Hi Anna, the drilling-rig people want a worm-driven slew drive for their turntable: one closed unit that carries the table and turns it, both ways without end. We'd build 500 a year. The table can put 2,100 kN straight down on it, 850 kN sideways or 280 kN·m of tilt, one at a time. It has to turn with 30 kN·m, and stay put against 140 kN·m with the motor stopped, because their motor has no brake. 2 rpm is enough, and full torque only at 1 rpm, in bursts of up to a minute, about three an hour. Play at the table must stay under 0.1°.

The base frame has 22 mm holes for M20 class 10.9 bolts from below, 36 on a 565 mm circle; one place may stay empty. The table takes 36 M20 bolts on a 675 mm circle, reaching 30 mm into the drive. Their hydraulic motor has an SAE J744 A two-bolt flange and a 32-4 splined shaft, and gives up to 820 N·m and 260 rpm. Hoses need a 450 mm clear hole through the middle. Keep it within 145 mm high and 900 by 1,000 mm in plan. I'd like 200 kg; the rig's hoist stops at 250. It lives outdoors in mud and gets hosed down, so IP65, from −25 to +50 °C.

Build cost should stay under 9,000 dollars. We're a heavy machine shop that buys in its castings. We have no gear-hobbing machine, and I won't buy one for this. Stores also wants one lifting eye that fits all our drives; their faces have M10, M16 or M20 threads.

## Design

## What the loads ask for

I size for 11 to 15% above the brief: 34.2 kN·m driving, 158 kN·m holding, 2,410 kN axial, 950 kN radial and 310 kN·m tilting, each alone.

The motor sets the ratio. At 260 rpm it may be at most 130:1 for 2 rpm. A worm shallow enough to lock wastes over half the power, so it can't be much under 85:1 for the torque. I take 104 teeth and one start: 2.5 rpm.

Holding is the hard case. On a pitch radius of 364 mm, 158 kN·m is 434 kN along the worm.

## Fitting it into 145 mm of height

The balls and the worm's axis lie 65 mm above the mounting face, and the teeth reach from 42 to 85 mm. The inner ring is fixed; the outer ring carries the table and has the teeth on its outside. A tube for the worm runs past the housing as a tangent.

| Question | Taken | Set aside, and why |
|---|---|---|
| Where the teeth sit | Round the balls | Above or below them: 43 mm of tooth makes 130 into 173 mm |
| Bearing | One four-point row | Two rows of the same 32 mm ball: at least 162 mm |
| Worm | Hourglass, wrapping about ten teeth | Cylindrical: 38 mm of contact path over a 20.7 mm base pitch is under two teeth. At 140 kN·m each takes 190 kN, an estimated 2,400 MPa in the root against about 1,800 |
| Worm thrust | Two tapered roller bearings in tandem at each end | One larger bearing: a cup of about 135 mm, so a boss of about 150 mm |
| Wheel flanks | Planes, slanted 4°, cut straight through | Teeth hollowed round the worm: they need a hob, and the ring could not be lowered past the worm |
| Housing | Iron casting | Welded plate and tube: many cut pieces and long welds before the same machining; the cost aim rules it out at 500 a year |

## The ball row

There are 60 balls of 32 mm on a 635 mm circle, touching at 45°. They enter through a hole in the inner ring, at the base bolt place that stays empty. A soft plug closes it. Ring and plug fall back 0.4 mm there, so I count three balls as unloaded. The other 57 give, to ISO 76, 59 × 57 × 32² × sin 45° = 2,435 kN. That is 60 kN a ball.

With a side load that presses the rings together at the plug, the loaded half has the worth of 10.7 full balls, each squeezed on both diagonals. The worst ball, 12° off the push, takes 0.97 × 850 / (2 × cos 45° × 10.7) = 54 kN. At 950 kN it takes 61 kN, so the radial rating is just missed there, even with the push level with the balls.

## A mesh that locks

Module 7 gives a lead of 22 mm. On the worm's 80 mm pitch diameter that is 5.0°. With 20° flanks the drive locks while friction exceeds tan 5° × cos 20° = 0.082. At a friction of 0.10 the efficiency is tan 5° / tan 11.1° = 0.45, about 0.44 with the bearings' drag, and 34.2 kN·m needs 750 N·m from the motor.

The worm's thread is the envelope of the wheel's plane flanks. Its crests measure 93 mm at the throat and are trimmed to 98 mm, so that it passes the tube's 100 mm bore. I estimate 95 kN on the most loaded tooth at 158 kN·m and 1,190 MPa in its root. That rules out bronze, so wheel and worm are both hardened steel.

## Getting 434 kN into the base

The worm's shoulder pushes the inner cone of the pair at that end. Two ground spacers, one between the cones and one between the cups, split the thrust into 217 kN a bearing. The outer cup pushes the end's cap, which four M20 screws hold with 4 × 200 = 800 kN. The housing's floor is 36 mm thick on the worm's side and 15 mm opposite. The sill of the window between tube and gear room rises toward the bosses, to lead the thrust into that floor.

## Keeping mud out and grease in

A sprung lip seal closes the rim, and two rubber strips close the raceway. Seven nipples feed raceway, mesh and worm bearings. Two valves let spent grease out of the gear room at 0.1 bar.

## Pieces, and what their making asks

| Piece | Material | Process | Shape that follows |
|---|---|---|---|
| Housing | Ductile iron GJS-600 | Sand cast, stress relieved, machined | Parted on the worm's axis, 1.2° draft |
| Inner ring, wheel ring | 42CrMo4 | Rolled rings turned, induction hardened, ground; teeth milled | Neck above the teeth, where the cutter runs out |
| Loading plug | 42CrMo4 | Turned, track milled | Thread to draw it |
| Worm | 31CrMoV9 | Turned, slotted, thread milled and ground, nitrided | Relief behind the splines |
| Motor adapter, end cap | 42CrMo4 | Milled | Alike but for the spigot's length and the outer face |
| Cone and cup spacers | 100Cr6 | Turned, hardened, ground | Plain end faces |
| Cover | C45 | Turned | Round |
| Shims | Spring steel | Laser cut | Flat rings |
| Ball spacers | PA6 | Injection moulded | Cups formed by slides |
| Seals | NBR | Moulded | Lips strip off the mould |
| Seal band | DC01 | Spun, phosphated | Angle section |
| Nipple caps | TPE | Injection moulded | Strap in the parting |
| Eye ring | S355 | Cut from 40 mm plate, turned, drilled | Three sides, with corners thinned to 20 mm for a shackle |

Bought: balls, T7FC050 bearings (50 × 105 × 32), shaft seals, O-rings, garter spring, taper pin, screws, nipples and valves.

## Order of assembly

1. Put the lower strip in the inner ring and lower the wheel ring over it. Feed in balls and spacers by turns, then fit plug, pin and upper strip.
2. Press the right-hand bearings and spacers onto the worm. Pass it through the tube from the right, then press on the left-hand set.
3. Lower the ring set along the slant of its teeth while the worm floats endwise. Fit four M12 screws.
4. Fit the adapter, then shims and end cap, choosing shims for no end play. Fit the cover.
5. Press in the outer seal over a tapered sleeve. Fit valves, nipples and their caps, and the eye.

## Against the brief

| Target | Verdict |
|---|---|
| 2,100 kN axial | Met: 2,435 kN |
| 850 kN radial | Missed from the plug's side: pushed at the table's face, 65 mm above the balls, I estimate about 73 kN on the worst ball against 60. From the opposite side it is about 59 kN, with nothing to spare and only by estimate, so that needs an exact sum, and the plug must not face the main side push. Can the rig's people rule out a full push from there? If not, or if that sum exceeds 60, the row needs larger balls, to be worked out with the wall they take from both rings. The base joint holds by friction: 35 × 190 kN × 0.15 = 1,000 kN; for 850 the tightening must leave 162 kN in each bolt after scatter and settling, still to be worked out |
| 280 kN·m tilt | Met as a pure moment: about 53 kN on the worst ball; any side or down force that comes with it adds to that |
| 30 kN·m driving | To be tested; needs 660 N·m at a friction of 0.10 |
| 140 kN·m holding | Missed: the worm's friction alone can't be relied on, and the drive's own brake has still to be worked out, with its size, its release and its place; see below |
| 2 rpm | Met: 2.5 rpm, both ways without end, with teeth all round |
| Bursts of a minute | To be tested: 4.6 kW of heat for 60 s warms the 22 kg of worm and bearings by 26 K, even if all of it stays there; three an hour average 230 W. From +50 °C that leaves 24 K to the NBR's 100 °C for steady warming, not yet worked out; nor is scuffing, steel on steel |
| Play under 0.1° | Met when new, with the worm shimmed to no end play: 0.4 mm in the mesh and 0.11 mm of ball play make 0.08°. The shims' steps can leave 0.08 mm of end play, which makes 0.093°. Whether it stays under 0.1° needs a wear test: 0.04 mm uses up the rest |
| Bolt circles, motor | Met save for the motor's bolts: 35 base places used, 36 table threads 35 mm deep, SAE A pilot and bolt spacing, and 32-4 spline; the brake must leave the motor both. The adapter's threads are M12, but J744 gives an A flange 11.1 mm holes: unless the motor's are larger, they must become M10 |
| 450 mm hole | Met: 525 mm, and 495 mm between the two nipple caps in the bore |
| 145 × 900 × 1,000 mm | Met without the brake: 130 × 803 × 887 mm over the nipple caps, with the eye off; the brake has to fit in too, with only 65 mm from the worm's axis down to the base |
| 200 kg, limit 250 | Aim missed, limit met: about 225 kg without the brake (housing 94, rings 91, worm and bearings 22, balls 8, rest 10). The walls need most of the extra 25 kg, and the brake may add 25 at most; can you live with it? |
| IP65, −25 to +50 °C | To be tested |
| 9,000 dollars | Not costed; to be priced, brake included, before release. Served by the casting, catalogue bearings, the caps' common shape and plane flanks |
| No hobbing machine | Met: teeth and thread are milled and ground |
| One eye for three threads | Threads met: a three-sided ring with a hole in each side, and a class 10.9 screw for each thread, tightened to 40, 100 or 200 N·m. The two screws that this drive doesn't use stay with the eye in stores. Strength met by the sums with the shackle in the right corner, to be proof-tested on all three threads. A ring on a welded M20 stud would fall short: hung on edge, the drive, up to 250 kg with its brake, would bend the stud's 16.9 mm core with 2.45 kN × 56.5 mm, about 290 MPa. S355 breaks at 470, a factor of 1.6 where lifting gear asks 4. So the screw clamps one side of the ring flat on the face. A pull straight off the face bends that side with 1.23 kN × 52 mm on 675 mm³: about 95 MPa, a factor of 4.9. Hung on edge, the shackle must pull in the outer corner, 25 mm above the face, and then adds 2.45 × 25 / 23 = 2.7 kN to the screw; even the M10 is tightened to 20 kN and breaks at 60 |

Weak spots I accept, save the lock, the strength in holding and the eye:

- At 158 kN·m I estimate the wheel's core under its hard flanks at yield, the window's sill corners at 0.9 of yield, and the worm bearings at a static safety of 1.07. At 140 kN·m that is 0.89 and 0.8 of yield, and 1.2. A full stress calculation must confirm it, or teeth and sill need a deeper hard layer and more wall. The extra 25 kg is largely wall for this load.
- The worm is the only lock, and 0.082 is close to the friction of a good mesh. Where people depend on it, the motor needs a brake. Theirs has none, so the drive must get its own, spring-applied, that holds 140,000 / 104 = 1,350 N·m with no friction at all in the mesh, splines and flange bolts included.
- Milling and grinding each flank costs far more than hobbing would.
- Changing the worm or its bearings means taking off the load and lifting out the ring set.
- Two nipples sit in the output face, so the table needs openings above them; the rig's people have yet to be asked.
- The single eye lifts the drive on edge; its ring must be set in line with the pull before the screw is tightened. Raised from flat, the shackle starts in the ring's top corner, 85 mm above the face. With the drive propped on edge, it must be moved down to the outer corner before the drive leaves the ground. Left at the top, it bends the clamped side with half of 2.45 kN × 77.5 mm: about 140 MPa, a factor of 3.3 at most. That is short of 4, so the ring's sides must become thicker than 15 mm.

I haven't modelled the brake or any larger balls yet. I won't release the drive without the brake and the eye's proof test, nor before the question of the side push and the other open points are settled.

design.py (build123d, millimetres) builds the pieces and their assembly, and ends with product, the parts list, where each made piece names the folder of its shop programs. Its other words: bodies: what moves as one, the first standing still; joins: how the copies of a body hold; joints: a tree, each at 0 in the pose drawn; couples: gears, screws, belts and cables; order: each copy with the way it comes from, and how far; show: about six seconds of the product at work; stands: false if it is held, hung or bolted down; mounted: what a wall, door or bench holds; part_of: the larger machine; carries: the load of its use; yearly: how many are made in a year; spec: the ratings, loads, sizes and flows of such a product; lead: screwed in along its way; tools: tool points with their payload; fills: oil, gas, sand, potting or vacuum in a vessel, not drawn. Part 1 of 2:

FILE: design.py
"""Enclosed worm slew drive, 25 inch class: a four-point ball slewing ring and a self-locking hourglass worm in one housing."""
from math import acos, asin, copysign, cos, degrees, pi, radians, sin, sqrt, tan

from build123d import *


# Heights of the housing, the rings and their seals count from the mounting face.
HEIGHT = 130
BORE_R = 262.5
FLOOR_Z = 30
EDGE = 1  # chamfer of machined edges
POSE = 2

# Worm stage: an hourglass thread of one start, right hand, wrapped round ten teeth of a wheel with plane, slanted flanks
MODULE, TEETH = 7, 104  # the lead angle is 5 degrees on the worm's pitch diameter of 80
CENTRES, WORM_Z, FLANK = 404, 65, 20  # module and flank angle lie in the plane of the wheel
TOOTH_THICK = 10.5  # on the pitch circle; the worm's thread takes the larger share of the pitch
TOOTH_SLANT = 4  # the thread's lead angle at its ends
BACKLASH = 0.4  # off the worm's thread: 0.063 degrees at the ring
# Each flank is relieved by the square of the turns from its high point, so that the teeth share the load when worm and housing give
THREAD_RELIEF, HIGH_POINT_TURNS = 0.003, 2
LEAD, MESH_R = pi * MODULE, MODULE * TEETH / 2
WHEEL_LEAD = 2 * pi * MESH_R / tan(radians(TOOTH_SLANT))
WHEEL_BASE_R = MESH_R * sin(radians(FLANK))  # the circle that the planes of all flanks touch
WHEEL_TIP_R, WHEEL_FORM_R = MESH_R + MODULE, MESH_R - MODULE  # the flanks end in a full round root
THROAT_R = 357.5  # of the worm's crests, about the slewing axis
WORM_Y = -CENTRES

# Raceway: gothic arch grooves, four-point contact at 45 degrees
RACE_R, RACE_Z = 317.5, 65
BALL_D, BALLS = 32, 60  # three of them are unloaded as they pass the plug
ARCH_R = 0.52 * BALL_D
BALL_PLAY = 0.02  # at each contact; set by the balls' size grade
RING_GAP = 3
BALL_STEP = 360 / BALLS
ROW_PLAY = 16  # the gap that opens when the row is pushed together, for the last ball to go in
ROLLING_R = BALL_D / 2 * cos(radians(45))
ROW_RATIO = (1 + ROLLING_R / RACE_R) / 2  # turns of the ball row for one of the wheel ring
BALL_RATIO = (1 - ROW_RATIO) * (1 + RACE_R / ROLLING_R)  # and of a ball between its spacers
SPACER_R, SPACER_CUP_R, SPACER_WAIST_R, SPACER_RIM, SPACER_HOLE_D = 14.5, 13, 7.5, 2, 10

# Mounting holes: M20 to ISO 261 in both rings
BOLTS, BOLT_D, BOLT_THREAD, BOLT_DRILLED, BOLT_SINK_D = 36, 20, 35, 42, 22
BOLT_STEP = 360 / BOLTS
OUTPUT_CIRCLE_R, BASE_CIRCLE_R = 337.5, 282.5

# Inner ring
INNER_R, INNER_TOP, INNER_BEVEL, BORE_EDGE = RACE_R - RING_GAP / 2, 90, 5, 1.5
RING_SCREW_D, RING_SCREW_LENGTH, RING_SCREW_SUNK, RING_SCREW_ANGLES = 12, 70, 12.5, (45, 135, 225, 315)
PLUG_ANGLE, PLUG_HOLE_D, PLUG_PLAY, PLUG_LEAD_IN = 270, 34, 0.1, 1.5
PLUG_ORING, PLUG_ORING_Z = 30, 47
# The track of ring and plug falls back in one arc, about an offset axis: further than a loaded ball gives at the plug, and to nothing 52 to each side
PLUG_RELIEF, RELIEF_OFFSET = 0.4, 30
PULLER_D, PULLER_THREAD, PULLER_DRILLED = 6, 8, 11.5  # thread to draw the plug
PIN_D, PIN_LENGTH, PIN_TAPER, PIN_SINK_D = 8, 55, 1 / 50, 11  # ISO 2339
PIN_PRESS = 0.03  # once it is driven flush
BORE_NIPPLE_ANGLES = (115, 295)
BALL_ANGLES = [PLUG_ANGLE - k * BALL_STEP for k in reversed(range(BALLS))]
SPACER_ANGLES = [a - BALL_STEP / 2 for a in BALL_ANGLES]
BASE_BOLT_ANGLES = [PLUG_ANGLE + k * BOLT_STEP for k in range(1, BOLTS)]  # none at the plug

# Wheel ring
OUTPUT_IN_R, OUTPUT_OUT_R, OUTPUT_EDGE = 314, 362.5, 2
WHEEL_BORE_R = RACE_R + RING_GAP / 2
WHEEL_BOTTOM, TEETH_TOP, TOOTH_EDGE = 42, 85, 5
NECK_R, NECK_FILLET, COLLAR_Z = 353, 1.2, 115  # the teeth's cutter runs out in a neck under the seal collar
COLLAR_LEAD_IN, COLLAR_LEAD_LENGTH = 2, 5  # for the outer seal's lips
FACE_NIPPLE_ANGLES, FACE_WELL_D, FACE_WELL_DEPTH = (95, 275), 20, 15
CROSS_HOLE_D, CROSS_HOLE_DEPTH = 6, 24  # from the middle of the ball track

# Housing
RIM_Z, RIM_R, RIM_LEDGE, SEAL_BORE_R, SEAL_SEAT_Z = 128, 398.5, 3, 382.5, 116
PAN_R, PAN_CORNER, DRAFT = 401.5, 14, 1.2  # widest at the parting, the height of the worm's axis
PAN_IN_R, PAN_IN_CORNER, PAN_UNDER_Z, PAN_FLOOR_Z = 376, 12, 24, 39
SOLE_Z, SOLE_Y, SOLE_BLEND = 3, -220, 200  # the floor thickens toward the tube, for the worm's thrust
CAST_STOCK, CAST_FILLET = 5, 3
PAD_R = 315
PILOT_DEPTH, PILOT_WIDTH, PILOT_PLAY = 2, 6, 0.3  # locates the inner ring, which is shifted in this play to set the backlash
FLOOR_IN_R = INNER_R + PILOT_WIDTH + PAN_FLOOR_Z - FLOOR_Z - PILOT_DEPTH
SEAT_ORING, SEAT_CORD, SEAT_GROOVE_WIDTH, SEAT_GROOVE_DEPTH = 600, 4, 5.4, 3  # shuts the gear room off from the bolt holes
SEAT_GROOVE = (*[(SEAT_ORING + SEAT_CORD + way * SEAT_GROOVE_WIDTH) / 2 for way in (-1, 1)], FLOOR_Z - SEAT_GROOVE_DEPTH, FLOOR_Z)
BOSS_START, BOSS_END, BOSS_WIDTH, BOSS_HEIGHT, BOSS_CHAMFER, BOSS_ROUND = 169, 228, 140, 120, 9, 4
TUBE_R, TUBE_Y, TUBE_BLEND, BOSS_FLARE = 60.5, -408, 16, 3
WAIST_D, WAIST_END = 100, 152  # between the bearings' seats the tube lets the worm pass with an inner cone on it
WINDOW_LENGTH, WINDOW_TOP, WINDOW_CORNER = 292, 105, 24  # cored
SILL_LENGTH, SILL_END_Z, SILL_BLEND = 120, 56, 200  # the window's sill rises toward the bosses, and leads their thrust into the floor
BOSS_NIPPLE_X, BOSS_NIPPLE_SPOT = 193, 3

# Worm bearings: at each end two ISO 355 T7FC050 in tandem, which share the holding thrust of 434 kN
BEARING_BORE, BEARING_D, BEARING_WIDTH, CONE_WIDTH, CUP_WIDTH, BEARING_CORNER = 50, 105, 32, 29, 22, 3
CUP_ANGLE, CUP_SMALL_R, ROLLERS, ROLLER_LENGTH, ROLLER_TAPER = 30, 37, 16, 20, 4
CAGE_RIM, CAGE_ANGLE = 2, 0.8
SHOULDER_X, TANDEM_PITCH = 145, 43
BEARING_XS = (SHOULDER_X, SHOULDER_X + TANDEM_PITCH)
CUP_X = BEARING_XS[-1] + BEARING_WIDTH

# The two spacers of a tandem pair, ground to its gauged bearings
CONE_SPACER_X, CONE_SPACER_WIDTH = SHOULDER_X + CONE_WIDTH, TANDEM_PITCH - CONE_WIDTH
CONE_SPACER_BORE, CONE_SPACER_D, CONE_SPACER_NOSE_D, CONE_SPACER_NOSE = 50.2, 80, 60, 6
CUP_SPACER_X, CUP_SPACER_WIDTH = SHOULDER_X + BEARING_WIDTH, TANDEM_PITCH - CUP_WIDTH
CUP_SPACER_BORE, CUP_SPACER_LAND, CUP_SPACER_MOUTH_D, CUP_SPACER_D = 86, 10, 98, 104.8

# From each boss's nipple a channel leads past the outer cup to a notch in the cap, so that the grease runs inward through both bearings
CHANNEL_D, CHANNEL_END, NOTCH_WIDTH = 6, 225.5, 10

# Worm shaft; the crests follow the wheel in the throat and are trimmed to a cylinder beyond it, in which the groove runs out
SHAFT_D, WORM_D, THREAD_LENGTH, THROAT_ANGLE, RAMP_FILLET = 70, 98, 240, 6, 3  # a split puller grips the cone's rib beside the shaft
THREAD_RAMP = (WORM_D - SHAFT_D) / 2
GROOVE_TURNS, TURN_SECTIONS = 11, 12
JOURNAL_PRESS, JOURNAL_END, JOURNAL_FILLET, LAND_LEAD_IN = 0.02, CUP_X, 2, 3
INPUT_END = 252.5
SOCKET_DEPTH, SOCKET_MOUTH_D, SOCKET_MOUTH, SOCKET_RELIEF_D, SOCKET_RELIEF = 62, 33, 18, 35, 8
# The motor's spline, SAE J744 32-4: ANSI B92.1, 14 teeth of 12/24 pitch, flat root, side fit
SPLINES, SPLINE_MODULE, SPLINE_FLANK, SPLINE_MAJOR_D, SPLINE_MINOR_D, SPLINE_SPACE = 14, 25.4 / 12, 30, 32.5, 27.6, 3.39
LAND_END, HEX_START, HEX_END, HEX_NECK_D = 243, 250, 267, 28
HEX_AF, HEX_D = 30, 34  # ISO 272
CENTRE_D, CENTRE_MOUTH_D, CENTRE_DEPTH = 4, 8.5, 7.5  # DIN 332 A

# Adapter, end cap and cover
CAP_THICK = 36
SPIGOT_PLAY, CAGE_ROOM_D, CAGE_ROOM_Z, CAP_BORE_D = 0.06, 84, 1, 50
CAP_SCREW_D, CAP_SCREW_LENGTH, CAP_SCREW_THREAD, CAP_SCREW_DRILLED = 20, 50, 39, 45  # tightened to 750 N m, 200 kN each
CAP_SCREW_GRID, CAP_SCREW_WELL_D, CAP_SCREW_SUNK = (104, 86), 31.5, 20
MOTOR_PILOT_D, MOTOR_PILOT_DEPTH, MOTOR_BOLT_SPAN, MOTOR_BOLT_D = 82.65, 10, 106.4, 12  # SAE J744 A, for a pilot of 82.55
MOTOR_BOLT_THREAD, MOTOR_BOLT_DRILLED = 22, 27.5
SHAFT_SEAL_BORE, SHAFT_SEAL_D, SHAFT_SEAL_WIDTH = 48, 62, 8  # DIN 3760
SHAFT_SEAL_WALL, SHAFT_SEAL_BACK, SHAFT_SEAL_LIP_Z, SHAFT_SEAL_LIP, SHAFT_SEAL_PRESS = 1.5, 2, 2, 0.5, 0.3
SEAL_SEAT_FLOOR = CAGE_ROOM_Z + EDGE + SHAFT_SEAL_WIDTH
SHIMS, SHIM_THICK, SHIM_D = 3, 0.38, 104.5  # the mean pack; leaves of 0.3 or 0.46 are swapped in to take out the bearings' end play
ADAPTER_SPIGOT, END_CAP_SPIGOT = BOSS_END - CUP_X, BOSS_END - CUP_X - SHIMS * SHIM_THICK
CAP_ORING, COVER_ORING, CORD, GROOVE_WIDTH, GROOVE_DEPTH = 106, 60, 2, 2.7, 1.5
COVER_D, COVER_FLANGE, COVER_HEIGHT, COVER_DOME_D, COVER_TOP_D, COVER_WALL, COVER_PLAY = 94, 5, 14, 68, 48, 4, 0.4
COVER_SCREW_D, COVER_SCREW_LENGTH, COVER_SCREW_R, COVER_SCREW_THREAD, COVER_SCREW_DRILLED = 6, 16, 40, 14, 18

# Ring seals
OUTER_SEAL_TOP, OUTER_SEAL_WALL, SEAL_PRESS, LIP_PRESS = 126.5, 3.5, 0.6, 0.8
SEAL_MARKS, SEAL_MARK_SIZE, SEAL_MARK_R, SEAL_MARK_DEPTH, SEAL_BEAD = 45, (9, 8), 372.5, 1, 0.7
DUST_LIP_Z, SEAL_BACK_R = 124, 365.5
SEAL_BAND_THICK, SEAL_BAND_BEND, SEAL_BAND_BORE = 1.21, 2.5, 735
SEAL_BAND_R = SEAL_BORE_R - OUTER_SEAL_WALL
GARTER_D, GARTER_R, GARTER_Z, GARTER_FREE_D = 2.5, 366.5, 118, 700  # stretched onto the lip
STRIP_THICK, STRIP_FOOT, STRIP_REACH, STRIP_LIP, STRIP_KNEE = 3.6, 4.1, 10.5, 1.8, 5
STRIP_GROOVE, STRIP_GROOVE_DEPTH, STRIP_GROOVE_CORNER = 3, 6, 0.6
UPPER_GROOVE_Z = 94.5
LOWER_GROOVE_Z = WHEEL_BOTTOM - (UPPER_GROOVE_Z - INNER_TOP)

# Grease nipples, DIN 71412 A, and their caps
NIPPLE_D, NIPPLE_PITCH, NIPPLE_THREAD, NIPPLE_AF, NIPPLE_HEX = 10, 1, 5.5, 11, 3.5
NIPPLE_HEIGHT, NIPPLE_HEAD_D, NIPPLE_HEAD_Z, NIPPLE_NECK_D, NIPPLE_BORE = 12.5, 6.5, 10.5, 5, 2
NIPPLE_COLLAR_Z, NIPPLE_NECK_Z, NIPPLE_NECK, NIPPLE_CHIN_Z, NIPPLE_TIP_D = 5, 7.5, 1, 9.7, 4
NIPPLE_TAPPED, NIPPLE_DRILLED, NIPPLE_SPOT_D, NIPPLE_SPOT, PASSAGE_D = 7, 10, 18, 1.5, 5
DUST_CAP_D, DUST_CAP_RIM_D, DUST_CAP_TOP, STRAP_THICK, STRAP_WIDTH, STRAP_REACH, CAP_TAB = 9.5, 12, 14.8, 1, 3, 15, 9.5
DUST_CAP_BRIM, DUST_CAP_LEAN = 1.5, 0.15
DUST_CAP_BEAD, DUST_CAP_BEAD_Z, DUST_CAP_ROOM_Z = 0.3, 9.1, 13
CAP_TURNS = (0, 180, 0, 0, 0)  # how each nipple cap's strap lies

# Relief valves, one each side of the mesh, low in the pan's wall; they come out for flushing
VALVE_ANGLES, VALVE_Z = (210, 330), 54
VALVE_HEX, VALVE_HEIGHT, VALVE_HOOD_D, VALVE_OUTLET_Z, VALVE_BORE, VALVE_OUTLET_D = 5, 11, 10, 7.5, 5, 3.5

# Lifting eye: a three-sided ring with a screw hole in each side, one for each size of drive; it comes off before the load is bolted on
EYE_FLAT_R, EYE_WALL, EYE_CORNER, EYE_WIDTH = 45, 15, 10, 40
EYE_SEAT_R, EYE_SEAT_WIDTH = 48, 20  # beyond this radius the corners are turned thinner, for a shackle
EYE_HOLE_ANGLE = POSE + 8 * BOLT_STEP  # opposite the worm, so that the drive hangs in line with the ring
EYE_HOLES = {20: -90, 16: 30, 10: 150}  # thread: angle on the ring
EYE_SCREW_LENGTH, EYE_SCREW_HEAD, EYE_SCREW_AF = 40, 12.5, 30  # ISO 4017, turned with a spanner through the ring

# Socket screws, ISO 4762, fitted with threadlocker: pitch, head diameter, key, clearance hole, counterbore
SCREWS = {6: (1, 10, 5, 6.6, 11), 10: (1.5, 16, 8, 11, 18), 12: (1.75, 18, 10, 13.5, 20), 16: (2, 24, 14, 17.5, 26),
          20: (2.5, 30, 17, 22, 33)}
POINT = 1 / tan(radians(118 / 2))  # length of a drill's point, by its radius
UPWARD = (Align.CENTER, Align.CENTER, Align.MIN)


def polar(r, angle, z=0):
    return (r * cos(radians(angle)), r * sin(radians(angle)), z)


def outline(corners, plane=Plane.XZ):
    """A closed sketch through corners (u, v), or (u, v, radius) where one is rounded."""
    with BuildSketch(plane) as sketch:
        with BuildLine():
            Polyline([c[:2] for c in corners], close=True)
        make_face()
        for u, v, radius in (c for c in corners if len(c) == 3):
            fillet(sketch.vertices().sort_by_distance((u, v, 0))[0], radius)
    return sketch.sketch


def band(r0, r1, z0, z1):
    """The section of a square groove or ring."""
    return outline([(r0, z0), (r1, z0), (r1, z1), (r0, z1)])


def seal_groove(mouth, floor, z):
    low, high = z - STRIP_GROOVE / 2, z + STRIP_GROOVE / 2
    return outline([(mouth, low), (floor, low, STRIP_GROOVE_CORNER), (floor, high, STRIP_GROOVE_CORNER), (mouth, high)])


def tapped_hole(d, thread, drilled, sink=None):
    """A blind tapped hole from z = 0 down, with its countersink and the drill's point."""
    r, core, mouth = d / 2, round(d - SCREWS[d][0], 1) / 2, (sink or d + EDGE) / 2
    with BuildPart() as hole:
        revolve(outline([(0, 0), (mouth, 0), (r, r - mouth), (r, -thread), (core, -thread), (core, -drilled),
                         (0, -drilled - core * POINT)]), Axis.Z)
    return hole.part


def recess(d, depth, lead_in):
    """A flat-bottomed bore from z = 0 down, chamfered at its mouth."""
    with BuildPart() as bore:
        revolve(outline([(0, 0), (d / 2 + lead_in, 0), (d / 2, -lead_in), (d / 2, -depth), (0, -depth)], Plane.YZ), Axis.Z)
    return bore.part


def grease_port(depth, passage=PASSAGE_D):
    """A nipple's spot face at z = 0, its thread, and the passage behind it."""
    r, core, spot, way = NIPPLE_D / 2, (NIPPLE_D - NIPPLE_PITCH) / 2, NIPPLE_SPOT_D / 2, passage / 2
    with BuildPart() as port:
        revolve(outline([(0, NIPPLE_HEX), (spot, NIPPLE_HEX), (spot, 0), (r, 0), (r, -NIPPLE_TAPPED), (core, -NIPPLE_TAPPED),
                         (core, -NIPPLE_DRILLED), (0, -NIPPLE_DRILLED - core * POINT)]), Axis.Z)
        revolve(outline([(0, 0), (way, 0), (way, -depth), (0, -depth - way * POINT)]), Axis.Z)
    return port.part


def raceway():
    """The section of the ball track: four arcs, each struck from beyond the ball's centre."""
    offset = (ARCH_R - BALL_D / 2 - BALL_PLAY) / sqrt(2)
    apex, touch = sqrt(ARCH_R**2 - offset**2) - offset, BALL_D / 2 + BALL_PLAY
    centre = Vector(RACE_R, RACE_Z)
    with BuildSketch(Plane.XZ) as sketch:
        with BuildLine():
            for a in range(0, 360, 90):
                ThreePointArc(centre + polar(apex, a), centre + polar(touch, a + 45), centre + polar(apex, a + 90))
        make_face()
    return sketch.sketch


def relieved_track():
    """The ball track where it runs over the plug."""
    with BuildPart() as track:
        revolve(Pos(RELIEF_CENTRE) * Pos(RELIEF_OFFSET - PLUG_RELIEF, 0) * raceway(), Axis(RELIEF_CENTRE, (0, 0, 1)))
    return track.part


def pin_radius(z, under=0):
    """Of the taper pin, or of a seat so much under its size; z = 0 is the inner ring's top."""
    return (PIN_D - under + (PIN_LENGTH + z) * PIN_TAPER) / 2


def pin_section(under=0):
    return outline([(0, 0), *[(pin_radius(z, under), z) for z in (0, -PIN_LENGTH)], (0, -PIN_LENGTH)])


def pin_seat():
    with BuildPart() as seat:
        revolve(pin_section(PIN_PRESS), Axis.Z)
    return seat.part


def boss_corners():
    """The outline of the worm tube's ends and of the caps on them; the sides lean in from the parting."""
    half, top = BOSS_WIDTH / 2, BOSS_HEIGHT / 2
    side = half - (top - BOSS_CHAMFER) * tan(radians(DRAFT))
    upper = [(half, 0), (side, top - BOSS_CHAMFER, BOSS_ROUND), (side - BOSS_CHAMFER, top, BOSS_ROUND),
             (BOSS_CHAMFER - side, top, BOSS_ROUND), (-side, top - BOSS_CHAMFER, BOSS_ROUND)]
    return upper + [(-c[0], -c[1], *c[2:]) for c in upper]


def involute(r, base_r):
    """The angle by which an involute has turned at radius r, in radians."""
    angle = acos(base_r / r)
    return tan(angle) - angle


def flank_angle(r):
    """Between a flank of the wheel and the radius at r, in radians."""
    return asin(WHEEL_BASE_R / r)


def half_gap(r):
    """Half the angle between two flanks of the wheel at radius r, in radians."""
    return (LEAD - TOOTH_THICK) / (2 * MESH_R) + flank_angle(MESH_R) - flank_angle(r)


def half_tooth(r, turns, way):
    """From the middle of a wheel tooth to its flank (way 1 or -1), with the backlash and the relief so many turns from the worm's middle."""
    return pi / TEETH - half_gap(r) + (BACKLASH / 2 + THREAD_RELIEF * (turns - way * HIGH_POINT_TURNS)**2) / MESH_R


def half_groove(r, turns, way):
    """The same for the worm's groove, which is wider wherever its lead angle differs from the tooth's slant."""
    half, arm = half_tooth(r, turns, way), r * cos(flank_angle(r))
    swing = min(abs(at := way * 2 * pi * turns / TEETH - half), acos((CENTRES - WORM_D / 2) / r))
    worm_r, lean = CENTRES - r * cos(swing), flank_angle(r) + copysign(swing, at)
    mismatch = arm / TEETH - worm_r * tan(radians(TOOTH_SLANT)) * cos(radians(FLANK) + half_gap(MESH_R))
    return half + mismatch**2 / (2 * worm_r * sin(lean) * arm)


def gap_flank(r, way):
    """A point of a gap's flank, in the plane square to the teeth."""
    return Vector(r * cos(half_gap(r)), way * r * sin(half_gap(r)) * cos(radians(TOOTH_SLANT)))


def tooth_gap():
    """One gap of the wheel, on +x, in the plane square to the teeth; it runs on past the tips."""
    left, right = ([gap_flank(r, way) for r in (WHEEL_TIP_R + EDGE, WHEEL_FORM_R)] for way in (1, -1))
    with BuildSketch(Plane(GAP_PLACE)) as sketch:
        with BuildLine():
            flank = Line(*left)
            TangentArc(left[1], right[1], tangent=flank % 1)
            Polyline(right[1], right[0], left[0])
        make_face()
    return sketch.sketch


def worm_groove(turns):
    """The section of the worm's groove so many turns from its middle, on -x of the slewing axis, round at its root."""
    radii = (WHEEL_FORM_R, MESH_R, WHEEL_TIP_R)
    left, right = ([Vector(polar(-r, way * degrees(half_groove(r, turns, way)))) for r in radii] for way in (1, -1))
    with BuildSketch(Plane.XZ) as sketch:
        with BuildLine():
            flanks = [Bezier(crest, 2 * middle - (crest + foot) / 2, foot) for crest, middle, foot in (left, right)]
            TangentArc(left[2], right[2], tangent=flanks[0] % 1)
            Line(left[0], right[0])
        make_face()
    return sketch.sketch


def wheel_seen_from_worm(turns):
    """Where the slewing axis and the tooth in the groove stand, so many turns from the worm's middle."""
    return Rot(0, 0, 360 * turns) * Pos(CENTRES, 0, 0) * Rot(0, 360 * turns / TEETH, 0)


def spline_bore():
    """The section of the motor's socket: its bore, and an involute space for each tooth of the motor's shaft."""
    pitch_r = SPLINES * SPLINE_MODULE / 2
    base_r = pitch_r * cos(radians(SPLINE_FLANK))
    half = lambda r: degrees(SPLINE_SPACE / (2 * pitch_r) + involute(pitch_r, base_r) - involute(r, base_r))
    left, right = ([polar(r, way * half(r)) for r in ((SPLINE_MINOR_D - EDGE) / 2, pitch_r, SPLINE_MAJOR_D / 2)] for way in (1, -1))
    with BuildSketch() as space:
        with BuildLine():
            ThreePointArc(*left)
            ThreePointArc(*right)
            Line(left[0], right[0])
            Line(left[2], right[2])
        make_face()
    with BuildSketch(Plane.XY.offset(INPUT_END)) as sketch:
        Circle(SPLINE_MINOR_D / 2)
        with PolarLocations(0, SPLINES):
            add(space.sketch)
    return sketch.sketch


def on_worm(x):
    """A place on the worm's axis, with z pointing to the nearer end and x level."""
    way = -1 if x < 0 else 1
    return Plane((x, WORM_Y, WORM_Z), x_dir=(0, way, 0), z_dir=(way, 0, 0)).location


def facing_centre(r, angle, z):
    """A place on a bore, with z pointing to the slewing axis."""
    return Plane(polar(r, angle, z), x_dir=polar(1, angle + 90), z_dir=polar(-1, angle)).location


def facing_front(x, y):
    return Plane((x, y, WORM_Z), x_dir=(0, 0, -1), z_dir=(0, -1, 0)).location


BORE_NIPPLES = [facing_centre(sqrt(BORE_R**2 - (NIPPLE_SPOT_D / 2 + EDGE)**2), a, RACE_Z) for a in BORE_NIPPLE_ANGLES]
FACE_NIPPLES = [Pos(polar(OUTPUT_CIRCLE_R, a, HEIGHT - FACE_WELL_DEPTH)) for a in FACE_NIPPLE_ANGLES]
BOSS_NIPPLE_Y = WORM_Y - BOSS_WIDTH / 2 + BOSS_NIPPLE_SPOT
TUBE_NIPPLES = [facing_front(-BOSS_NIPPLE_X, BOSS_NIPPLE_Y), facing_front(0, TUBE_Y - TUBE_R + NIPPLE_SPOT), facing_front(BOSS_NIPPLE_X, BOSS_NIPPLE_Y)]
VALVE_PLACES = [facing_centre(PAN_R - 2 * EDGE, a, VALVE_Z) * Rot(180, 0, 0) for a in VALVE_ANGLES]
TUBE_PORT_DEPTH, VALVE_PORT_DEPTH = (BOSS_WIDTH - WAIST_D) / 2, PAN_R - PAN_IN_R + EDGE
PIN_PLACE = Pos(polar(BASE_CIRCLE_R, PLUG_ANGLE, INNER_TOP))
PLUG_PLACE = facing_centre(RACE_R, PLUG_ANGLE, RACE_Z)
RELIEF_CENTRE = polar(-RELIEF_OFFSET, PLUG_ANGLE)
GAP_PLACE = Pos(0, 0, WORM_Z) * Rot(-TOOTH_SLANT, 0, 0)
COVER_SCREWS = [Pos(polar(COVER_SCREW_R, a)) for a in range(45, 360, 90)]
EYE_PLACE = Plane(polar(OUTPUT_CIRCLE_R, EYE_HOLE_ANGLE, HEIGHT + EYE_FLAT_R),
                  x_dir=polar(1, EYE_HOLE_ANGLE), z_dir=polar(1, EYE_HOLE_ANGLE - 90)).location
EYE_SCREW_PLACE = EYE_PLACE * facing_centre(EYE_FLAT_R - EYE_WALL, EYE_HOLES[BOLT_D], 0)


def pan_body():
    """The round pan on its mounting pad; its underside slopes down to a sole on the worm's side."""
    lean, top, reach = tan(radians(DRAFT)), RIM_Z + CAST_STOCK, PAN_R + EDGE
    with BuildPart() as pan:
        revolve(outline([(0, SOLE_Z), (PAN_R - (WORM_Z - SOLE_Z) * lean, SOLE_Z), (PAN_R, WORM_Z), (PAN_R - (top - WORM_Z) * lean, top), (0, top)],
                        Plane.YZ), Axis.Z)
        extrude(outline([(-reach, 0), (-reach, SOLE_Z), (SOLE_Y, SOLE_Z, SOLE_BLEND), (0, PAN_UNDER_Z, SOLE_BLEND), (reach, PAN_UNDER_Z), (reach, 0)],
                        Plane.YZ), reach, both=True, mode=Mode.SUBTRACT)
        fillet(pan.edges().filter_by(GeomType.LINE, reverse=True).filter_by_position(Axis.Z, 0, FLOOR_Z), PAN_CORNER)
        revolve(outline([(0, -CAST_STOCK), (PAD_R, -CAST_STOCK), (PAD_R + EDGE, FLOOR_Z), (0, FLOOR_Z)], Plane.YZ), Axis.Z)
        fillet(pan.edges(Select.NEW), CAST_FILLET)
    return pan.part


def housing_body():
    """The casting's outside, with stock on the pad, the rim and the tube's ends."""
    pan, parting = pan_body(), Plane.XY.offset(WORM_Z)
    with BuildPart() as body:
        # Worm tube: a square bar, whose front is round between the two bosses, alike above and below the parting
        extrude(outline(boss_corners(), Plane(on_worm(0))), BOSS_END + CAST_STOCK, both=True)
        split(bisect_by=parting)
        flare = BOSS_START + TUBE_R * tan(radians(BOSS_FLARE))
        waist = outline([(-BOSS_START, TUBE_R, TUBE_BLEND), (BOSS_START, TUBE_R, TUBE_BLEND), (flare, 2 * TUBE_R), (-flare, 2 * TUBE_R)],
                        Plane((0, TUBE_Y, WORM_Z), x_dir=(1, 0, 0), z_dir=(0, -1, 0)))
        revolve(waist, Axis((0, TUBE_Y, WORM_Z), (1, 0, 0)), 180, mode=Mode.SUBTRACT)
        fillet(body.edges(Select.NEW).filter_by_position(Axis.Z, WORM_Z + EDGE, RIM_Z), CAST_FILLET)
        mirror(about=parting)
        add(pan)
        fillet(body.edges(Select.NEW), CAST_FILLET)
    return body.part


def window():
    """The cored opening from the tube into the gear room."""
    side = [(SILL_LENGTH / 2, PAN_FLOOR_Z + EDGE, SILL_BLEND), (WINDOW_LENGTH / 2, SILL_END_Z, WINDOW_CORNER), (WINDOW_LENGTH / 2, WINDOW_TOP, WINDOW_CORNER)]
    with BuildPart() as room:
        extrude(outline(side + [(-x, *rest) for x, *rest in reversed(side)], Plane.XZ.offset(CENTRES)), BOSS_WIDTH / 2, dir=(0, 1, 0))
    return room.part


def make_housing():
    lean = tan(radians(DRAFT))
    tube_top, pilot_r = WORM_Z + BOSS_HEIGHT / 2, INNER_R + PILOT_PLAY / 2
    seat = [(0, BOSS_END), ((BEARING_D + EDGE) / 2, BOSS_END), (BEARING_D / 2, BOSS_END - EDGE / 2), (BEARING_D / 2, WAIST_END), (WAIST_D / 2, WAIST_END)]
    with BuildPart() as tube_bore:
        revolve(outline(seat + [(r, -z) for r, z in reversed(seat)], Plane.YZ), Axis.Z)
    with BuildPart() as channel:
        r, length = CHANNEL_D / 2, CHANNEL_END - CHANNEL_D / 2 - BOSS_NIPPLE_X
        Cylinder(r, length, align=UPWARD)
        with Locations((0, 0, length)):
            Sphere(r)
    with BuildPart() as housing:
        add(housing_body())
        # Pad, rim and tube ends are faced
        revolve(band(0, PAN_R, -CAST_STOCK, 0), Axis.Z, mode=Mode.SUBTRACT)
        revolve(band(0, PAN_R, RIM_Z, RIM_Z + CAST_STOCK), Axis.Z, mode=Mode.SUBTRACT)
        with Locations(on_worm(-BOSS_END), on_worm(BOSS_END)):
            Box(BOSS_WIDTH + EDGE, BOSS_HEIGHT + EDGE, CAST_STOCK, align=UPWARD, mode=Mode.SUBTRACT)
        # Bore and gear room, with the ring's seat and pilot below and the seal's seat above
        revolve(outline([(0, 0), (BORE_R + EDGE, 0), (BORE_R, EDGE), (BORE_R, FLOOR_Z - EDGE / 2),
                         (BORE_R + EDGE / 2, FLOOR_Z), (pilot_r, FLOOR_Z), (pilot_r, FLOOR_Z + PILOT_DEPTH),
                         (INNER_R + PILOT_WIDTH, FLOOR_Z + PILOT_DEPTH), (FLOOR_IN_R, PAN_FLOOR_Z),
                         (PAN_IN_R - (SEAL_SEAT_Z - PAN_FLOOR_Z) * lean, PAN_FLOOR_Z, PAN_IN_CORNER), (PAN_IN_R, SEAL_SEAT_Z), (SEAL_BORE_R, SEAL_SEAT_Z),
                         (SEAL_BORE_R, RIM_Z - BORE_EDGE), (SEAL_BORE_R + BORE_EDGE, RIM_Z), (0, RIM_Z)]), Axis.Z, mode=Mode.SUBTRACT)
        revolve(band(*SEAT_GROOVE), Axis.Z, mode=Mode.SUBTRACT)
        # The rim is turned, which leaves a narrow ledge on the tube
        revolve(outline([(RIM_R - EDGE / 2, RIM_Z), (RIM_R, RIM_Z - EDGE / 2), (RIM_R, tube_top - EDGE), (RIM_R + RIM_LEDGE, tube_top - EDGE),
                         (RIM_R + 2 * RIM_LEDGE, RIM_Z)]), Axis.Z, mode=Mode.SUBTRACT)
        # The tube's waist, and a seat for the bearings at each end
        add(window(), mode=Mode.SUBTRACT)
        with Locations(on_worm(0)):
            add(tube_bore.part, mode=Mode.SUBTRACT)
        with Locations(on_worm(-BOSS_END), on_worm(BOSS_END)):
            with GridLocations(*CAP_SCREW_GRID, 2, 2):
                add(tapped_hole(CAP_SCREW_D, CAP_SCREW_THREAD, CAP_SCREW_DRILLED), mode=Mode.SUBTRACT)
        with Locations(TUBE_NIPPLES):
            add(grease_port(TUBE_PORT_DEPTH, NIPPLE_D - NIPPLE_PITCH), mode=Mode.SUBTRACT)
        with Locations([Pos(0, -BEARING_D / 2) * on_worm(end * BOSS_NIPPLE_X) for end in (1, -1)]):
            add(channel.part, mode=Mode.SUBTRACT)
        with Locations(VALVE_PLACES):
            add(grease_port(VALVE_PORT_DEPTH, NIPPLE_D - NIPPLE_PITCH), mode=Mode.SUBTRACT)
        # Holes through the floor: mounting bolts, and threads for the ring screws
        with BuildSketch():
            with Locations([polar(BASE_CIRCLE_R, a) for a in BASE_BOLT_ANGLES]):
                Circle(SCREWS[BOLT_D][3] / 2)
            with Locations([polar(BASE_CIRCLE_R, a) for a in RING_SCREW_ANGLES]):
                Circle(RING_SCREW_D / 2)
        extrude(amount=FLOOR_Z, mode=Mode.SUBTRACT)
    return housing.part


def make_inner_ring():
    _, _, _, clear, well = SCREWS[RING_SCREW_D]
    with BuildPart() as ring:
        revolve(outline([(BORE_R + EDGE / 2, FLOOR_Z), (INNER_R - EDGE / 2, FLOOR_Z), (INNER_R, FLOOR_Z + EDGE / 2), (INNER_R, INNER_TOP - INNER_BEVEL),
                         (INNER_R - INNER_BEVEL, INNER_TOP), (BORE_R + BORE_EDGE, INNER_TOP), (BORE_R, INNER_TOP - BORE_EDGE),
                         (BORE_R, FLOOR_Z + EDGE / 2)]), Axis.Z)
        revolve(raceway(), Axis.Z, mode=Mode.SUBTRACT)
        add(relieved_track(), mode=Mode.SUBTRACT)
        revolve(seal_groove(INNER_R, INNER_R - STRIP_GROOVE_DEPTH, LOWER_GROOVE_Z), Axis.Z, mode=Mode.SUBTRACT)
        # Mounting threads from below
        with Locations([Pos(polar(BASE_CIRCLE_R, a, FLOOR_Z)) * Rot(180, 0, 0) for a in BASE_BOLT_ANGLES]):
            add(tapped_hole(BOLT_D, BOLT_THREAD, BOLT_DRILLED, BOLT_SINK_D), mode=Mode.SUBTRACT)
        with Locations([polar(BASE_CIRCLE_R, a, INNER_TOP) for a in RING_SCREW_ANGLES]):
            CounterBoreHole(clear / 2, well / 2, RING_SCREW_SUNK)
        # Loading hole, and the seat of the pin that locks its plug
        with Locations(facing_centre(BORE_R - EDGE, PLUG_ANGLE, RACE_Z)):
            add(recess(PLUG_HOLE_D, RACE_R - BORE_R + EDGE, PLUG_LEAD_IN + EDGE), mode=Mode.SUBTRACT)
        with Locations(PIN_PLACE):
            CounterSinkHole(PIN_D / 2, PIN_SINK_D / 2, counter_sink_angle=90)
            add(pin_seat(), mode=Mode.SUBTRACT)
        with Locations(BORE_NIPPLES):
            add(grease_port(RACE_R - BORE_R), mode=Mode.SUBTRACT)
    return ring.part


def make_wheel_ring():
    step = INNER_TOP + EDGE
    with BuildPart() as cross_hole:
        r = CROSS_HOLE_D / 2
        revolve(outline([(0, 0), (r, 0), (r, -CROSS_HOLE_DEPTH), (0, -CROSS_HOLE_DEPTH - r * POINT)]), Axis.Z)
    with BuildPart() as gap:
        # Slanted teeth, cut straight through, so that the ring can be lowered into the worm
        extrude(tooth_gap(), WORM_Z - WHEEL_BOTTOM + 2 * EDGE, both=True)
    with BuildPart() as ring:
        revolve(outline([(WHEEL_BORE_R + EDGE, WHEEL_BOTTOM), (WHEEL_TIP_R - TOOTH_EDGE, WHEEL_BOTTOM), (WHEEL_TIP_R, WHEEL_BOTTOM + TOOTH_EDGE),
                         (WHEEL_TIP_R, TEETH_TOP - TOOTH_EDGE), (WHEEL_TIP_R - TOOTH_EDGE, TEETH_TOP), (NECK_R, TEETH_TOP, NECK_FILLET),
                         (NECK_R, COLLAR_Z - 2 * (OUTPUT_OUT_R - NECK_R)), (OUTPUT_OUT_R, COLLAR_Z), (OUTPUT_OUT_R, HEIGHT - COLLAR_LEAD_LENGTH),
                         (OUTPUT_OUT_R - COLLAR_LEAD_IN, HEIGHT), (OUTPUT_IN_R + OUTPUT_EDGE, HEIGHT), (OUTPUT_IN_R, HEIGHT - OUTPUT_EDGE), (OUTPUT_IN_R, step),
                         (WHEEL_BORE_R, step - (WHEEL_BORE_R - OUTPUT_IN_R)), (WHEEL_BORE_R, WHEEL_BOTTOM + EDGE)]), Axis.Z)
        revolve(raceway(), Axis.Z, mode=Mode.SUBTRACT)
        revolve(seal_groove(OUTPUT_IN_R, OUTPUT_IN_R + STRIP_GROOVE_DEPTH, UPPER_GROOVE_Z), Axis.Z, mode=Mode.SUBTRACT)
        with Locations((0, 0, HEIGHT)), PolarLocations(OUTPUT_CIRCLE_R, BOLTS):
            add(tapped_hole(BOLT_D, BOLT_THREAD, BOLT_DRILLED, BOLT_SINK_D), mode=Mode.SUBTRACT)
        # Sunk grease nipples; a cross hole leads from each passage into the raceway
        with Locations(FACE_NIPPLES):
            add(grease_port(HEIGHT - FACE_WELL_DEPTH - RACE_Z), mode=Mode.SUBTRACT)
            with Locations((0, 0, FACE_WELL_DEPTH)):
                add(recess(FACE_WELL_D, FACE_WELL_DEPTH, EDGE), mode=Mode.SUBTRACT)
        with Locations([facing_centre(RACE_R, a, RACE_Z) for a in FACE_NIPPLE_ANGLES]):
            add(cross_hole.part, rotation=(0, 0, 45), mode=Mode.SUBTRACT)
        with PolarLocations(0, TEETH, 180 / TEETH):
            add(gap.part, mode=Mode.SUBTRACT)
    return ring.part


def make_loading_plug():
    # Along z, from the ball track's centre line toward the bore
    back = PLUG_PLACE.inverse()
    length, r = RACE_R - BORE_R, (PLUG_HOLE_D - PLUG_PLAY) / 2
    with BuildPart() as plug:
        revolve(outline([(0, RING_GAP), (r, RING_GAP), (r, length - EDGE / 2), (r - EDGE / 2, length), (0, length)], Plane.YZ), Axis.Z)
        revolve(band(PLUG_HOLE_D / 2 - GROOVE_DEPTH, r, PLUG_ORING_Z - GROOVE_WIDTH / 2, PLUG_ORING_Z + GROOVE_WIDTH / 2), Axis.Z, mode=Mode.SUBTRACT)
        add(back * relieved_track(), mode=Mode.SUBTRACT)
        add(back * PIN_PLACE * pin_seat(), mode=Mode.SUBTRACT)
        with Locations((0, 0, length)):
            add(tapped_hole(PULLER_D, PULLER_THREAD, PULLER_DRILLED), mode=Mode.SUBTRACT)
    return plug.part


def make_taper_pin():
    with BuildPart() as pin:
        revolve(pin_section(), Axis.Z)
        chamfer(pin.edges().filter_by(GeomType.CIRCLE), EDGE / 2)
    return pin.part


def make_ball():
    with BuildPart() as ball:
        Sphere(BALL_D / 2)
    return ball.part


def make_spacer():
    # Waisted, with a cup for the ball at each end
    reach, cup = RACE_R * sin(radians(BALL_STEP / 2)) - ROW_PLAY / (2 * BALLS), BALL_D / 2
    end = reach - sqrt(cup**2 - SPACER_CUP_R**2)
    with BuildPart() as spacer:
        with BuildSketch(Plane.XZ):
            add(outline([(SPACER_HOLE_D / 2, -end), (SPACER_R, -end), (SPACER_R, SPACER_RIM - end), (SPACER_WAIST_R, 0, EDGE),
                         (SPACER_R, end - SPACER_RIM), (SPACER_R, end), (SPACER_HOLE_D / 2, end)], Plane.XY))
            with Locations((0, -reach), (0, reach)):
                Circle(cup, mode=Mode.SUBTRACT)
        revolve(axis=Axis.Z)
    return spacer.part


def worm_side(end, stock=0):
    """Half of the worm's outline, from the thread outward: shaft, bearing journal and seal land."""
    shaft, journal, land = SHAFT_D / 2, (BEARING_BORE + JOURNAL_PRESS) / 2 + stock, SHAFT_SEAL_BORE / 2 + stock
    return [(WORM_D / 2, THREAD_LENGTH / 2), (shaft, THREAD_LENGTH / 2 + THREAD_RAMP, RAMP_FILLET), (shaft, SHOULDER_X + stock),
            (journal, SHOULDER_X + stock, JOURNAL_FILLET), (journal, JOURNAL_END - EDGE), (land, JOURNAL_END + EDGE),
            (land, end - LAND_LEAD_IN), (SHAFT_SEAL_BORE / 2 - EDGE, end)]


def worm_outline(stock=0):
    """The turned worm from its hexagon to its socket; stock is left for grinding."""
    r, neck = HEX_D / 2, HEX_NECK_D / 2
    hexagon = [(neck, HEX_END), (r, HEX_END - 2 * EDGE), (r, HEX_START), (neck, HEX_START, EDGE), (neck, LAND_END, EDGE)]
    waist = CENTRES - THROAT_R / cos(radians(THROAT_ANGLE))
    reach = (WORM_D / 2 - waist) / tan(radians(THROAT_ANGLE))
    throat = [(WORM_D / 2, -reach), (waist, 0, THROAT_R), (WORM_D / 2, reach)]
    return [(c[0], -c[1], *c[2:]) for c in hexagon + worm_side(LAND_END, stock)[::-1]] + throat + worm_side(INPUT_END, stock)


def centre_hole():
    """The section of the centre that the worm is turned and ground on, in its hexagon."""
    r, mouth = CENTRE_D / 2, CENTRE_MOUTH_D / 2
    return [(mouth, -HEX_END), (r, (mouth - r) / tan(radians(30)) - HEX_END), (r, CENTRE_DEPTH - HEX_END), (0, CENTRE_DEPTH + r * POINT - HEX_END)]


def socket_relief():
    """The room behind the motor's socket, in which the splines run out."""
    r, floor = SOCKET_RELIEF_D / 2, INPUT_END - SOCKET_DEPTH
    return [(0, floor - SOCKET_RELIEF), (r, floor - SOCKET_RELIEF, EDGE), (r, floor, EDGE), (0, floor)]


def make_worm():
    # Along z, with the motor's socket at +z and the hand hexagon at -z
    with BuildPart() as worm:
        revolve(outline([*centre_hole()[::-1], *worm_outline(), (0, INPUT_END)], Plane.YZ), Axis.Z)
        # The groove is the path of a wheel tooth as both turn
        for turn in range(GROOVE_TURNS):
            turns = [turn - GROOVE_TURNS / 2 + k / TURN_SECTIONS for k in range(TURN_SECTIONS + 1)]
            loft([wheel_seen_from_worm(t) * worm_groove(t) for t in turns], mode=Mode.SUBTRACT)
        with BuildSketch(Plane.XY.offset(-HEX_START)):
            Circle(HEX_D)
            RegularPolygon(HEX_AF / 2, 6, major_radius=False, mode=Mode.SUBTRACT)
        extrude(amount=HEX_START - HEX_END, mode=Mode.SUBTRACT)
        # Splined socket for the motor's shaft
        with Locations((0, 0, INPUT_END)):
            add(recess(SOCKET_MOUTH_D, SOCKET_MOUTH, EDGE), mode=Mode.SUBTRACT)
        revolve(outline(socket_relief()), Axis.Z, mode=Mode.SUBTRACT)
        extrude(spline_bore(), SOCKET_DEPTH, dir=(0, 0, -1), mode=Mode.SUBTRACT)
    return worm.part


def make_bearing_cup():
    """z = 0 is the cone's back face."""
    front = BEARING_WIDTH - CUP_WIDTH
    with BuildPart() as cup:
        revolve(outline([(CUP_SMALL_R, BEARING_WIDTH), (CUP_SMALL_R + CUP_WIDTH * tan(radians(CUP_ANGLE)), front), (BEARING_D / 2, front),
                         (BEARING_D / 2, BEARING_WIDTH, BEARING_CORNER)]), Axis.Z)
    return cup.part


def make_bearing_cone():
    """The cone with its cage and rollers; their axes and both tracks meet in one apex."""
    apex = BEARING_WIDTH + CUP_SMALL_R / tan(radians(CUP_ANGLE))
    at = lambda s, angle: (s * sin(radians(angle)), apex - s * cos(radians(angle)))
    near = CUP_SMALL_R / sin(radians(CUP_ANGLE)) + CAGE_RIM + EDGE
    far, axis, track = near + ROLLER_LENGTH, CUP_ANGLE - ROLLER_TAPER, CUP_ANGLE - 1.9 * ROLLER_TAPER
    rib = at(far - EDGE / 2, track + ROLLER_TAPER / 2)
    with BuildPart() as cone:
        revolve(outline([(BEARING_BORE / 2, 0, BEARING_CORNER), (rib[0], 0), rib, at(far - EDGE / 2, track), at(near - EDGE, track),
                         (at(near, track)[0] + EDGE, CONE_WIDTH), (BEARING_BORE / 2, CONE_WIDTH)]), Axis.Z)
        rims = (near - CAGE_RIM, far + CAGE_RIM)
        revolve(outline([at(s, axis + CAGE_ANGLE) for s in rims] + [at(s, axis + 2 * CAGE_ANGLE) for s in reversed(rims)]), Axis.Z)
        r, z = at(far, axis)
        with PolarLocations(r, ROLLERS, 180 / ROLLERS), Locations(Pos(0, 0, z) * Rot(0, -axis, 0)):
            Cone(*(s * tan(radians(ROLLER_TAPER)) - BALL_PLAY for s in (far, near)), ROLLER_LENGTH, align=UPWARD)
    return cone.part


def cone_spacer_outside():
    """From the nose, which bears on the inner cone, to the back of the flange."""
    nose, r = CONE_SPACER_NOSE_D / 2, CONE_SPACER_D / 2
    return [(nose, 0), (nose, CONE_SPACER_NOSE, EDGE), (r, CONE_SPACER_NOSE), (r, CONE_SPACER_WIDTH)]

def make_cone_spacer():
    # Passes half the thrust to the outer cone. It is also the withdrawal ring: when the worm is pressed out, its flange lands on the
    # inner cup's back and strips the outer cone by its back face, with no force on rollers or cage
    with BuildPart() as spacer:
        revolve(outline([*cone_spacer_outside(), (CONE_SPACER_BORE / 2, CONE_SPACER_WIDTH), (CONE_SPACER_BORE / 2, 0)]), Axis.Z)
    return spacer.part


def cup_spacer_inside():
    """From the mouth, which clears the outer bearing's cage, to the foot."""
    return [(CUP_SPACER_MOUTH_D / 2, CUP_SPACER_WIDTH), (CUP_SPACER_BORE / 2, CUP_SPACER_LAND), (CUP_SPACER_BORE / 2, 0)]


def make_cup_spacer():
    # Passes half the thrust from the back of the inner cup, at z = 0, to the rim of the outer one
    with BuildPart() as spacer:
        revolve(outline([*cup_spacer_inside(), (CUP_SPACER_D / 2, 0), (CUP_SPACER_D / 2, CUP_SPACER_WIDTH)]), Axis.Z)
    return spacer.part


def bearing_cap(spigot):
    """What adapter and end cap share. z = 0 lies on the housing; the spigot holds the bearing's cup."""
    r, seat, groove = (BEARING_D - SPIGOT_PLAY) / 2, SHAFT_SEAL_D / 2, (CAP_ORING + CORD) / 2
    with BuildPart() as cap:
        extrude(outline(boss_corners(), Plane.XY), CAP_THICK, dir=(0, 0, 1))
        chamfer(cap.edges().group_by(Axis.Z)[-1], EDGE / 2)
        revolve(outline([(0, 0), (r, 0), (r, EDGE / 2 - spigot), (r - EDGE / 2, -spigot), (0, -spigot)]), Axis.Z)
        # Room for the rollers' cage, the shaft seal's seat and the shaft's way out
        revolve(outline([(0, -spigot), (CAGE_ROOM_D / 2, -spigot), (CAGE_ROOM_D / 2, CAGE_ROOM_Z), (seat + EDGE / 2, CAGE_ROOM_Z), (seat, CAGE_ROOM_Z + EDGE / 2),
                         (seat, SEAL_SEAT_FLOOR), (CAP_BORE_D / 2, SEAL_SEAT_FLOOR), (CAP_BORE_D / 2, CAP_THICK), (0, CAP_THICK)]), Axis.Z, mode=Mode.SUBTRACT)
        revolve(band(groove - GROOVE_WIDTH / 2, groove + GROOVE_WIDTH / 2, 0, GROOVE_DEPTH), Axis.Z, mode=Mode.SUBTRACT)
        # A grease notch on each side of the spigot, so that the cap fits either way up
        with Locations((0, 0, -spigot)):
            Box(BEARING_D, NOTCH_WIDTH, spigot - EDGE, align=UPWARD, mode=Mode.SUBTRACT)
        with Locations((0, 0, CAP_THICK)), GridLocations(*CAP_SCREW_GRID, 2, 2):
            CounterBoreHole(SCREWS[CAP_SCREW_D][3] / 2, CAP_SCREW_WELL_D / 2, CAP_SCREW_SUNK)
    return cap.part


def make_motor_adapter():
    blank = bearing_cap(ADAPTER_SPIGOT)
    with BuildPart() as adapter:
        add(blank)
        # SAE J744 A two-bolt motor face
        with Locations((0, 0, CAP_THICK)):
            add(recess(MOTOR_PILOT_D, MOTOR_PILOT_DEPTH, EDGE), mode=Mode.SUBTRACT)
            with PolarLocations(MOTOR_BOLT_SPAN / 2, 2):
                add(tapped_hole(MOTOR_BOLT_D, MOTOR_BOLT_THREAD, MOTOR_BOLT_DRILLED), mode=Mode.SUBTRACT)
    return adapter.part


def make_end_cap():
    blank, groove, floor = bearing_cap(END_CAP_SPIGOT), (COVER_ORING + CORD) / 2, CAP_THICK - COVER_FLANGE
    with BuildPart() as cap:
        add(blank)
        # The cover's recess, O-ring groove and threads
        with Locations((0, 0, CAP_THICK)):
            add(recess(COVER_D, COVER_FLANGE, EDGE / 2), mode=Mode.SUBTRACT)
        revolve(band(groove - GROOVE_WIDTH / 2, groove + GROOVE_WIDTH / 2, floor - GROOVE_DEPTH, floor), Axis.Z, mode=Mode.SUBTRACT)
        with Locations((0, 0, floor)), Locations(COVER_SCREWS):
            add(tapped_hole(COVER_SCREW_D, COVER_SCREW_THREAD, COVER_SCREW_DRILLED), mode=Mode.SUBTRACT)
    return cap.part


def cover_outside():
    """The cover's section from its crown to its rim."""
    r = (COVER_D - COVER_PLAY) / 2
    return [(0, COVER_HEIGHT), (COVER_TOP_D / 2, COVER_HEIGHT, COVER_WALL), (COVER_DOME_D / 2, COVER_FLANGE, EDGE),
            (r - EDGE / 2, COVER_FLANGE), (r, COVER_FLANGE - EDGE / 2), (r, EDGE / 2), (r - EDGE / 2, 0)]


def cover_inside():
    room, floor = CAP_BORE_D / 2 - COVER_WALL, COVER_HEIGHT - COVER_WALL
    return [(room + EDGE / 2, 0), (room, EDGE / 2), (room, floor, EDGE), (0, floor)]


def make_cover():
    # Closes the end cap over the worm's hexagon
    with BuildPart() as cover:
        revolve(outline(cover_outside() + cover_inside()), Axis.Z)
        with Locations(COVER_SCREWS):
            Hole(SCREWS[COVER_SCREW_D][3] / 2)
    return cover.part


def make_shim():
    # Lies between the end cap and its bearing's cup
    with BuildPart() as shim:
        with BuildSketch():
            Circle(SHIM_D / 2)
            Circle(CAGE_ROOM_D / 2, mode=Mode.SUBTRACT)
        extrude(amount=SHIM_THICK)
    return shim.part


def make_shaft_seal():
    """Its open side, at z = 0, faces the grease."""
    r, out, w = SHAFT_SEAL_BORE / 2, (SHAFT_SEAL_D + SHAFT_SEAL_PRESS) / 2, SHAFT_SEAL_WIDTH
    heel, wall, back = r + EDGE, SHAFT_SEAL_WALL, w - SHAFT_SEAL_BACK
    with BuildPart() as seal:
        revolve(outline([(out, 0), (out, w), (heel, w), (heel, w / 2), (r - SHAFT_SEAL_LIP, SHAFT_SEAL_LIP_Z), (heel, EDGE), (heel + wall, EDGE),
                         (heel + wall, back), (out - wall, back), (out - wall, 0)]), Axis.Z)
    return seal.part
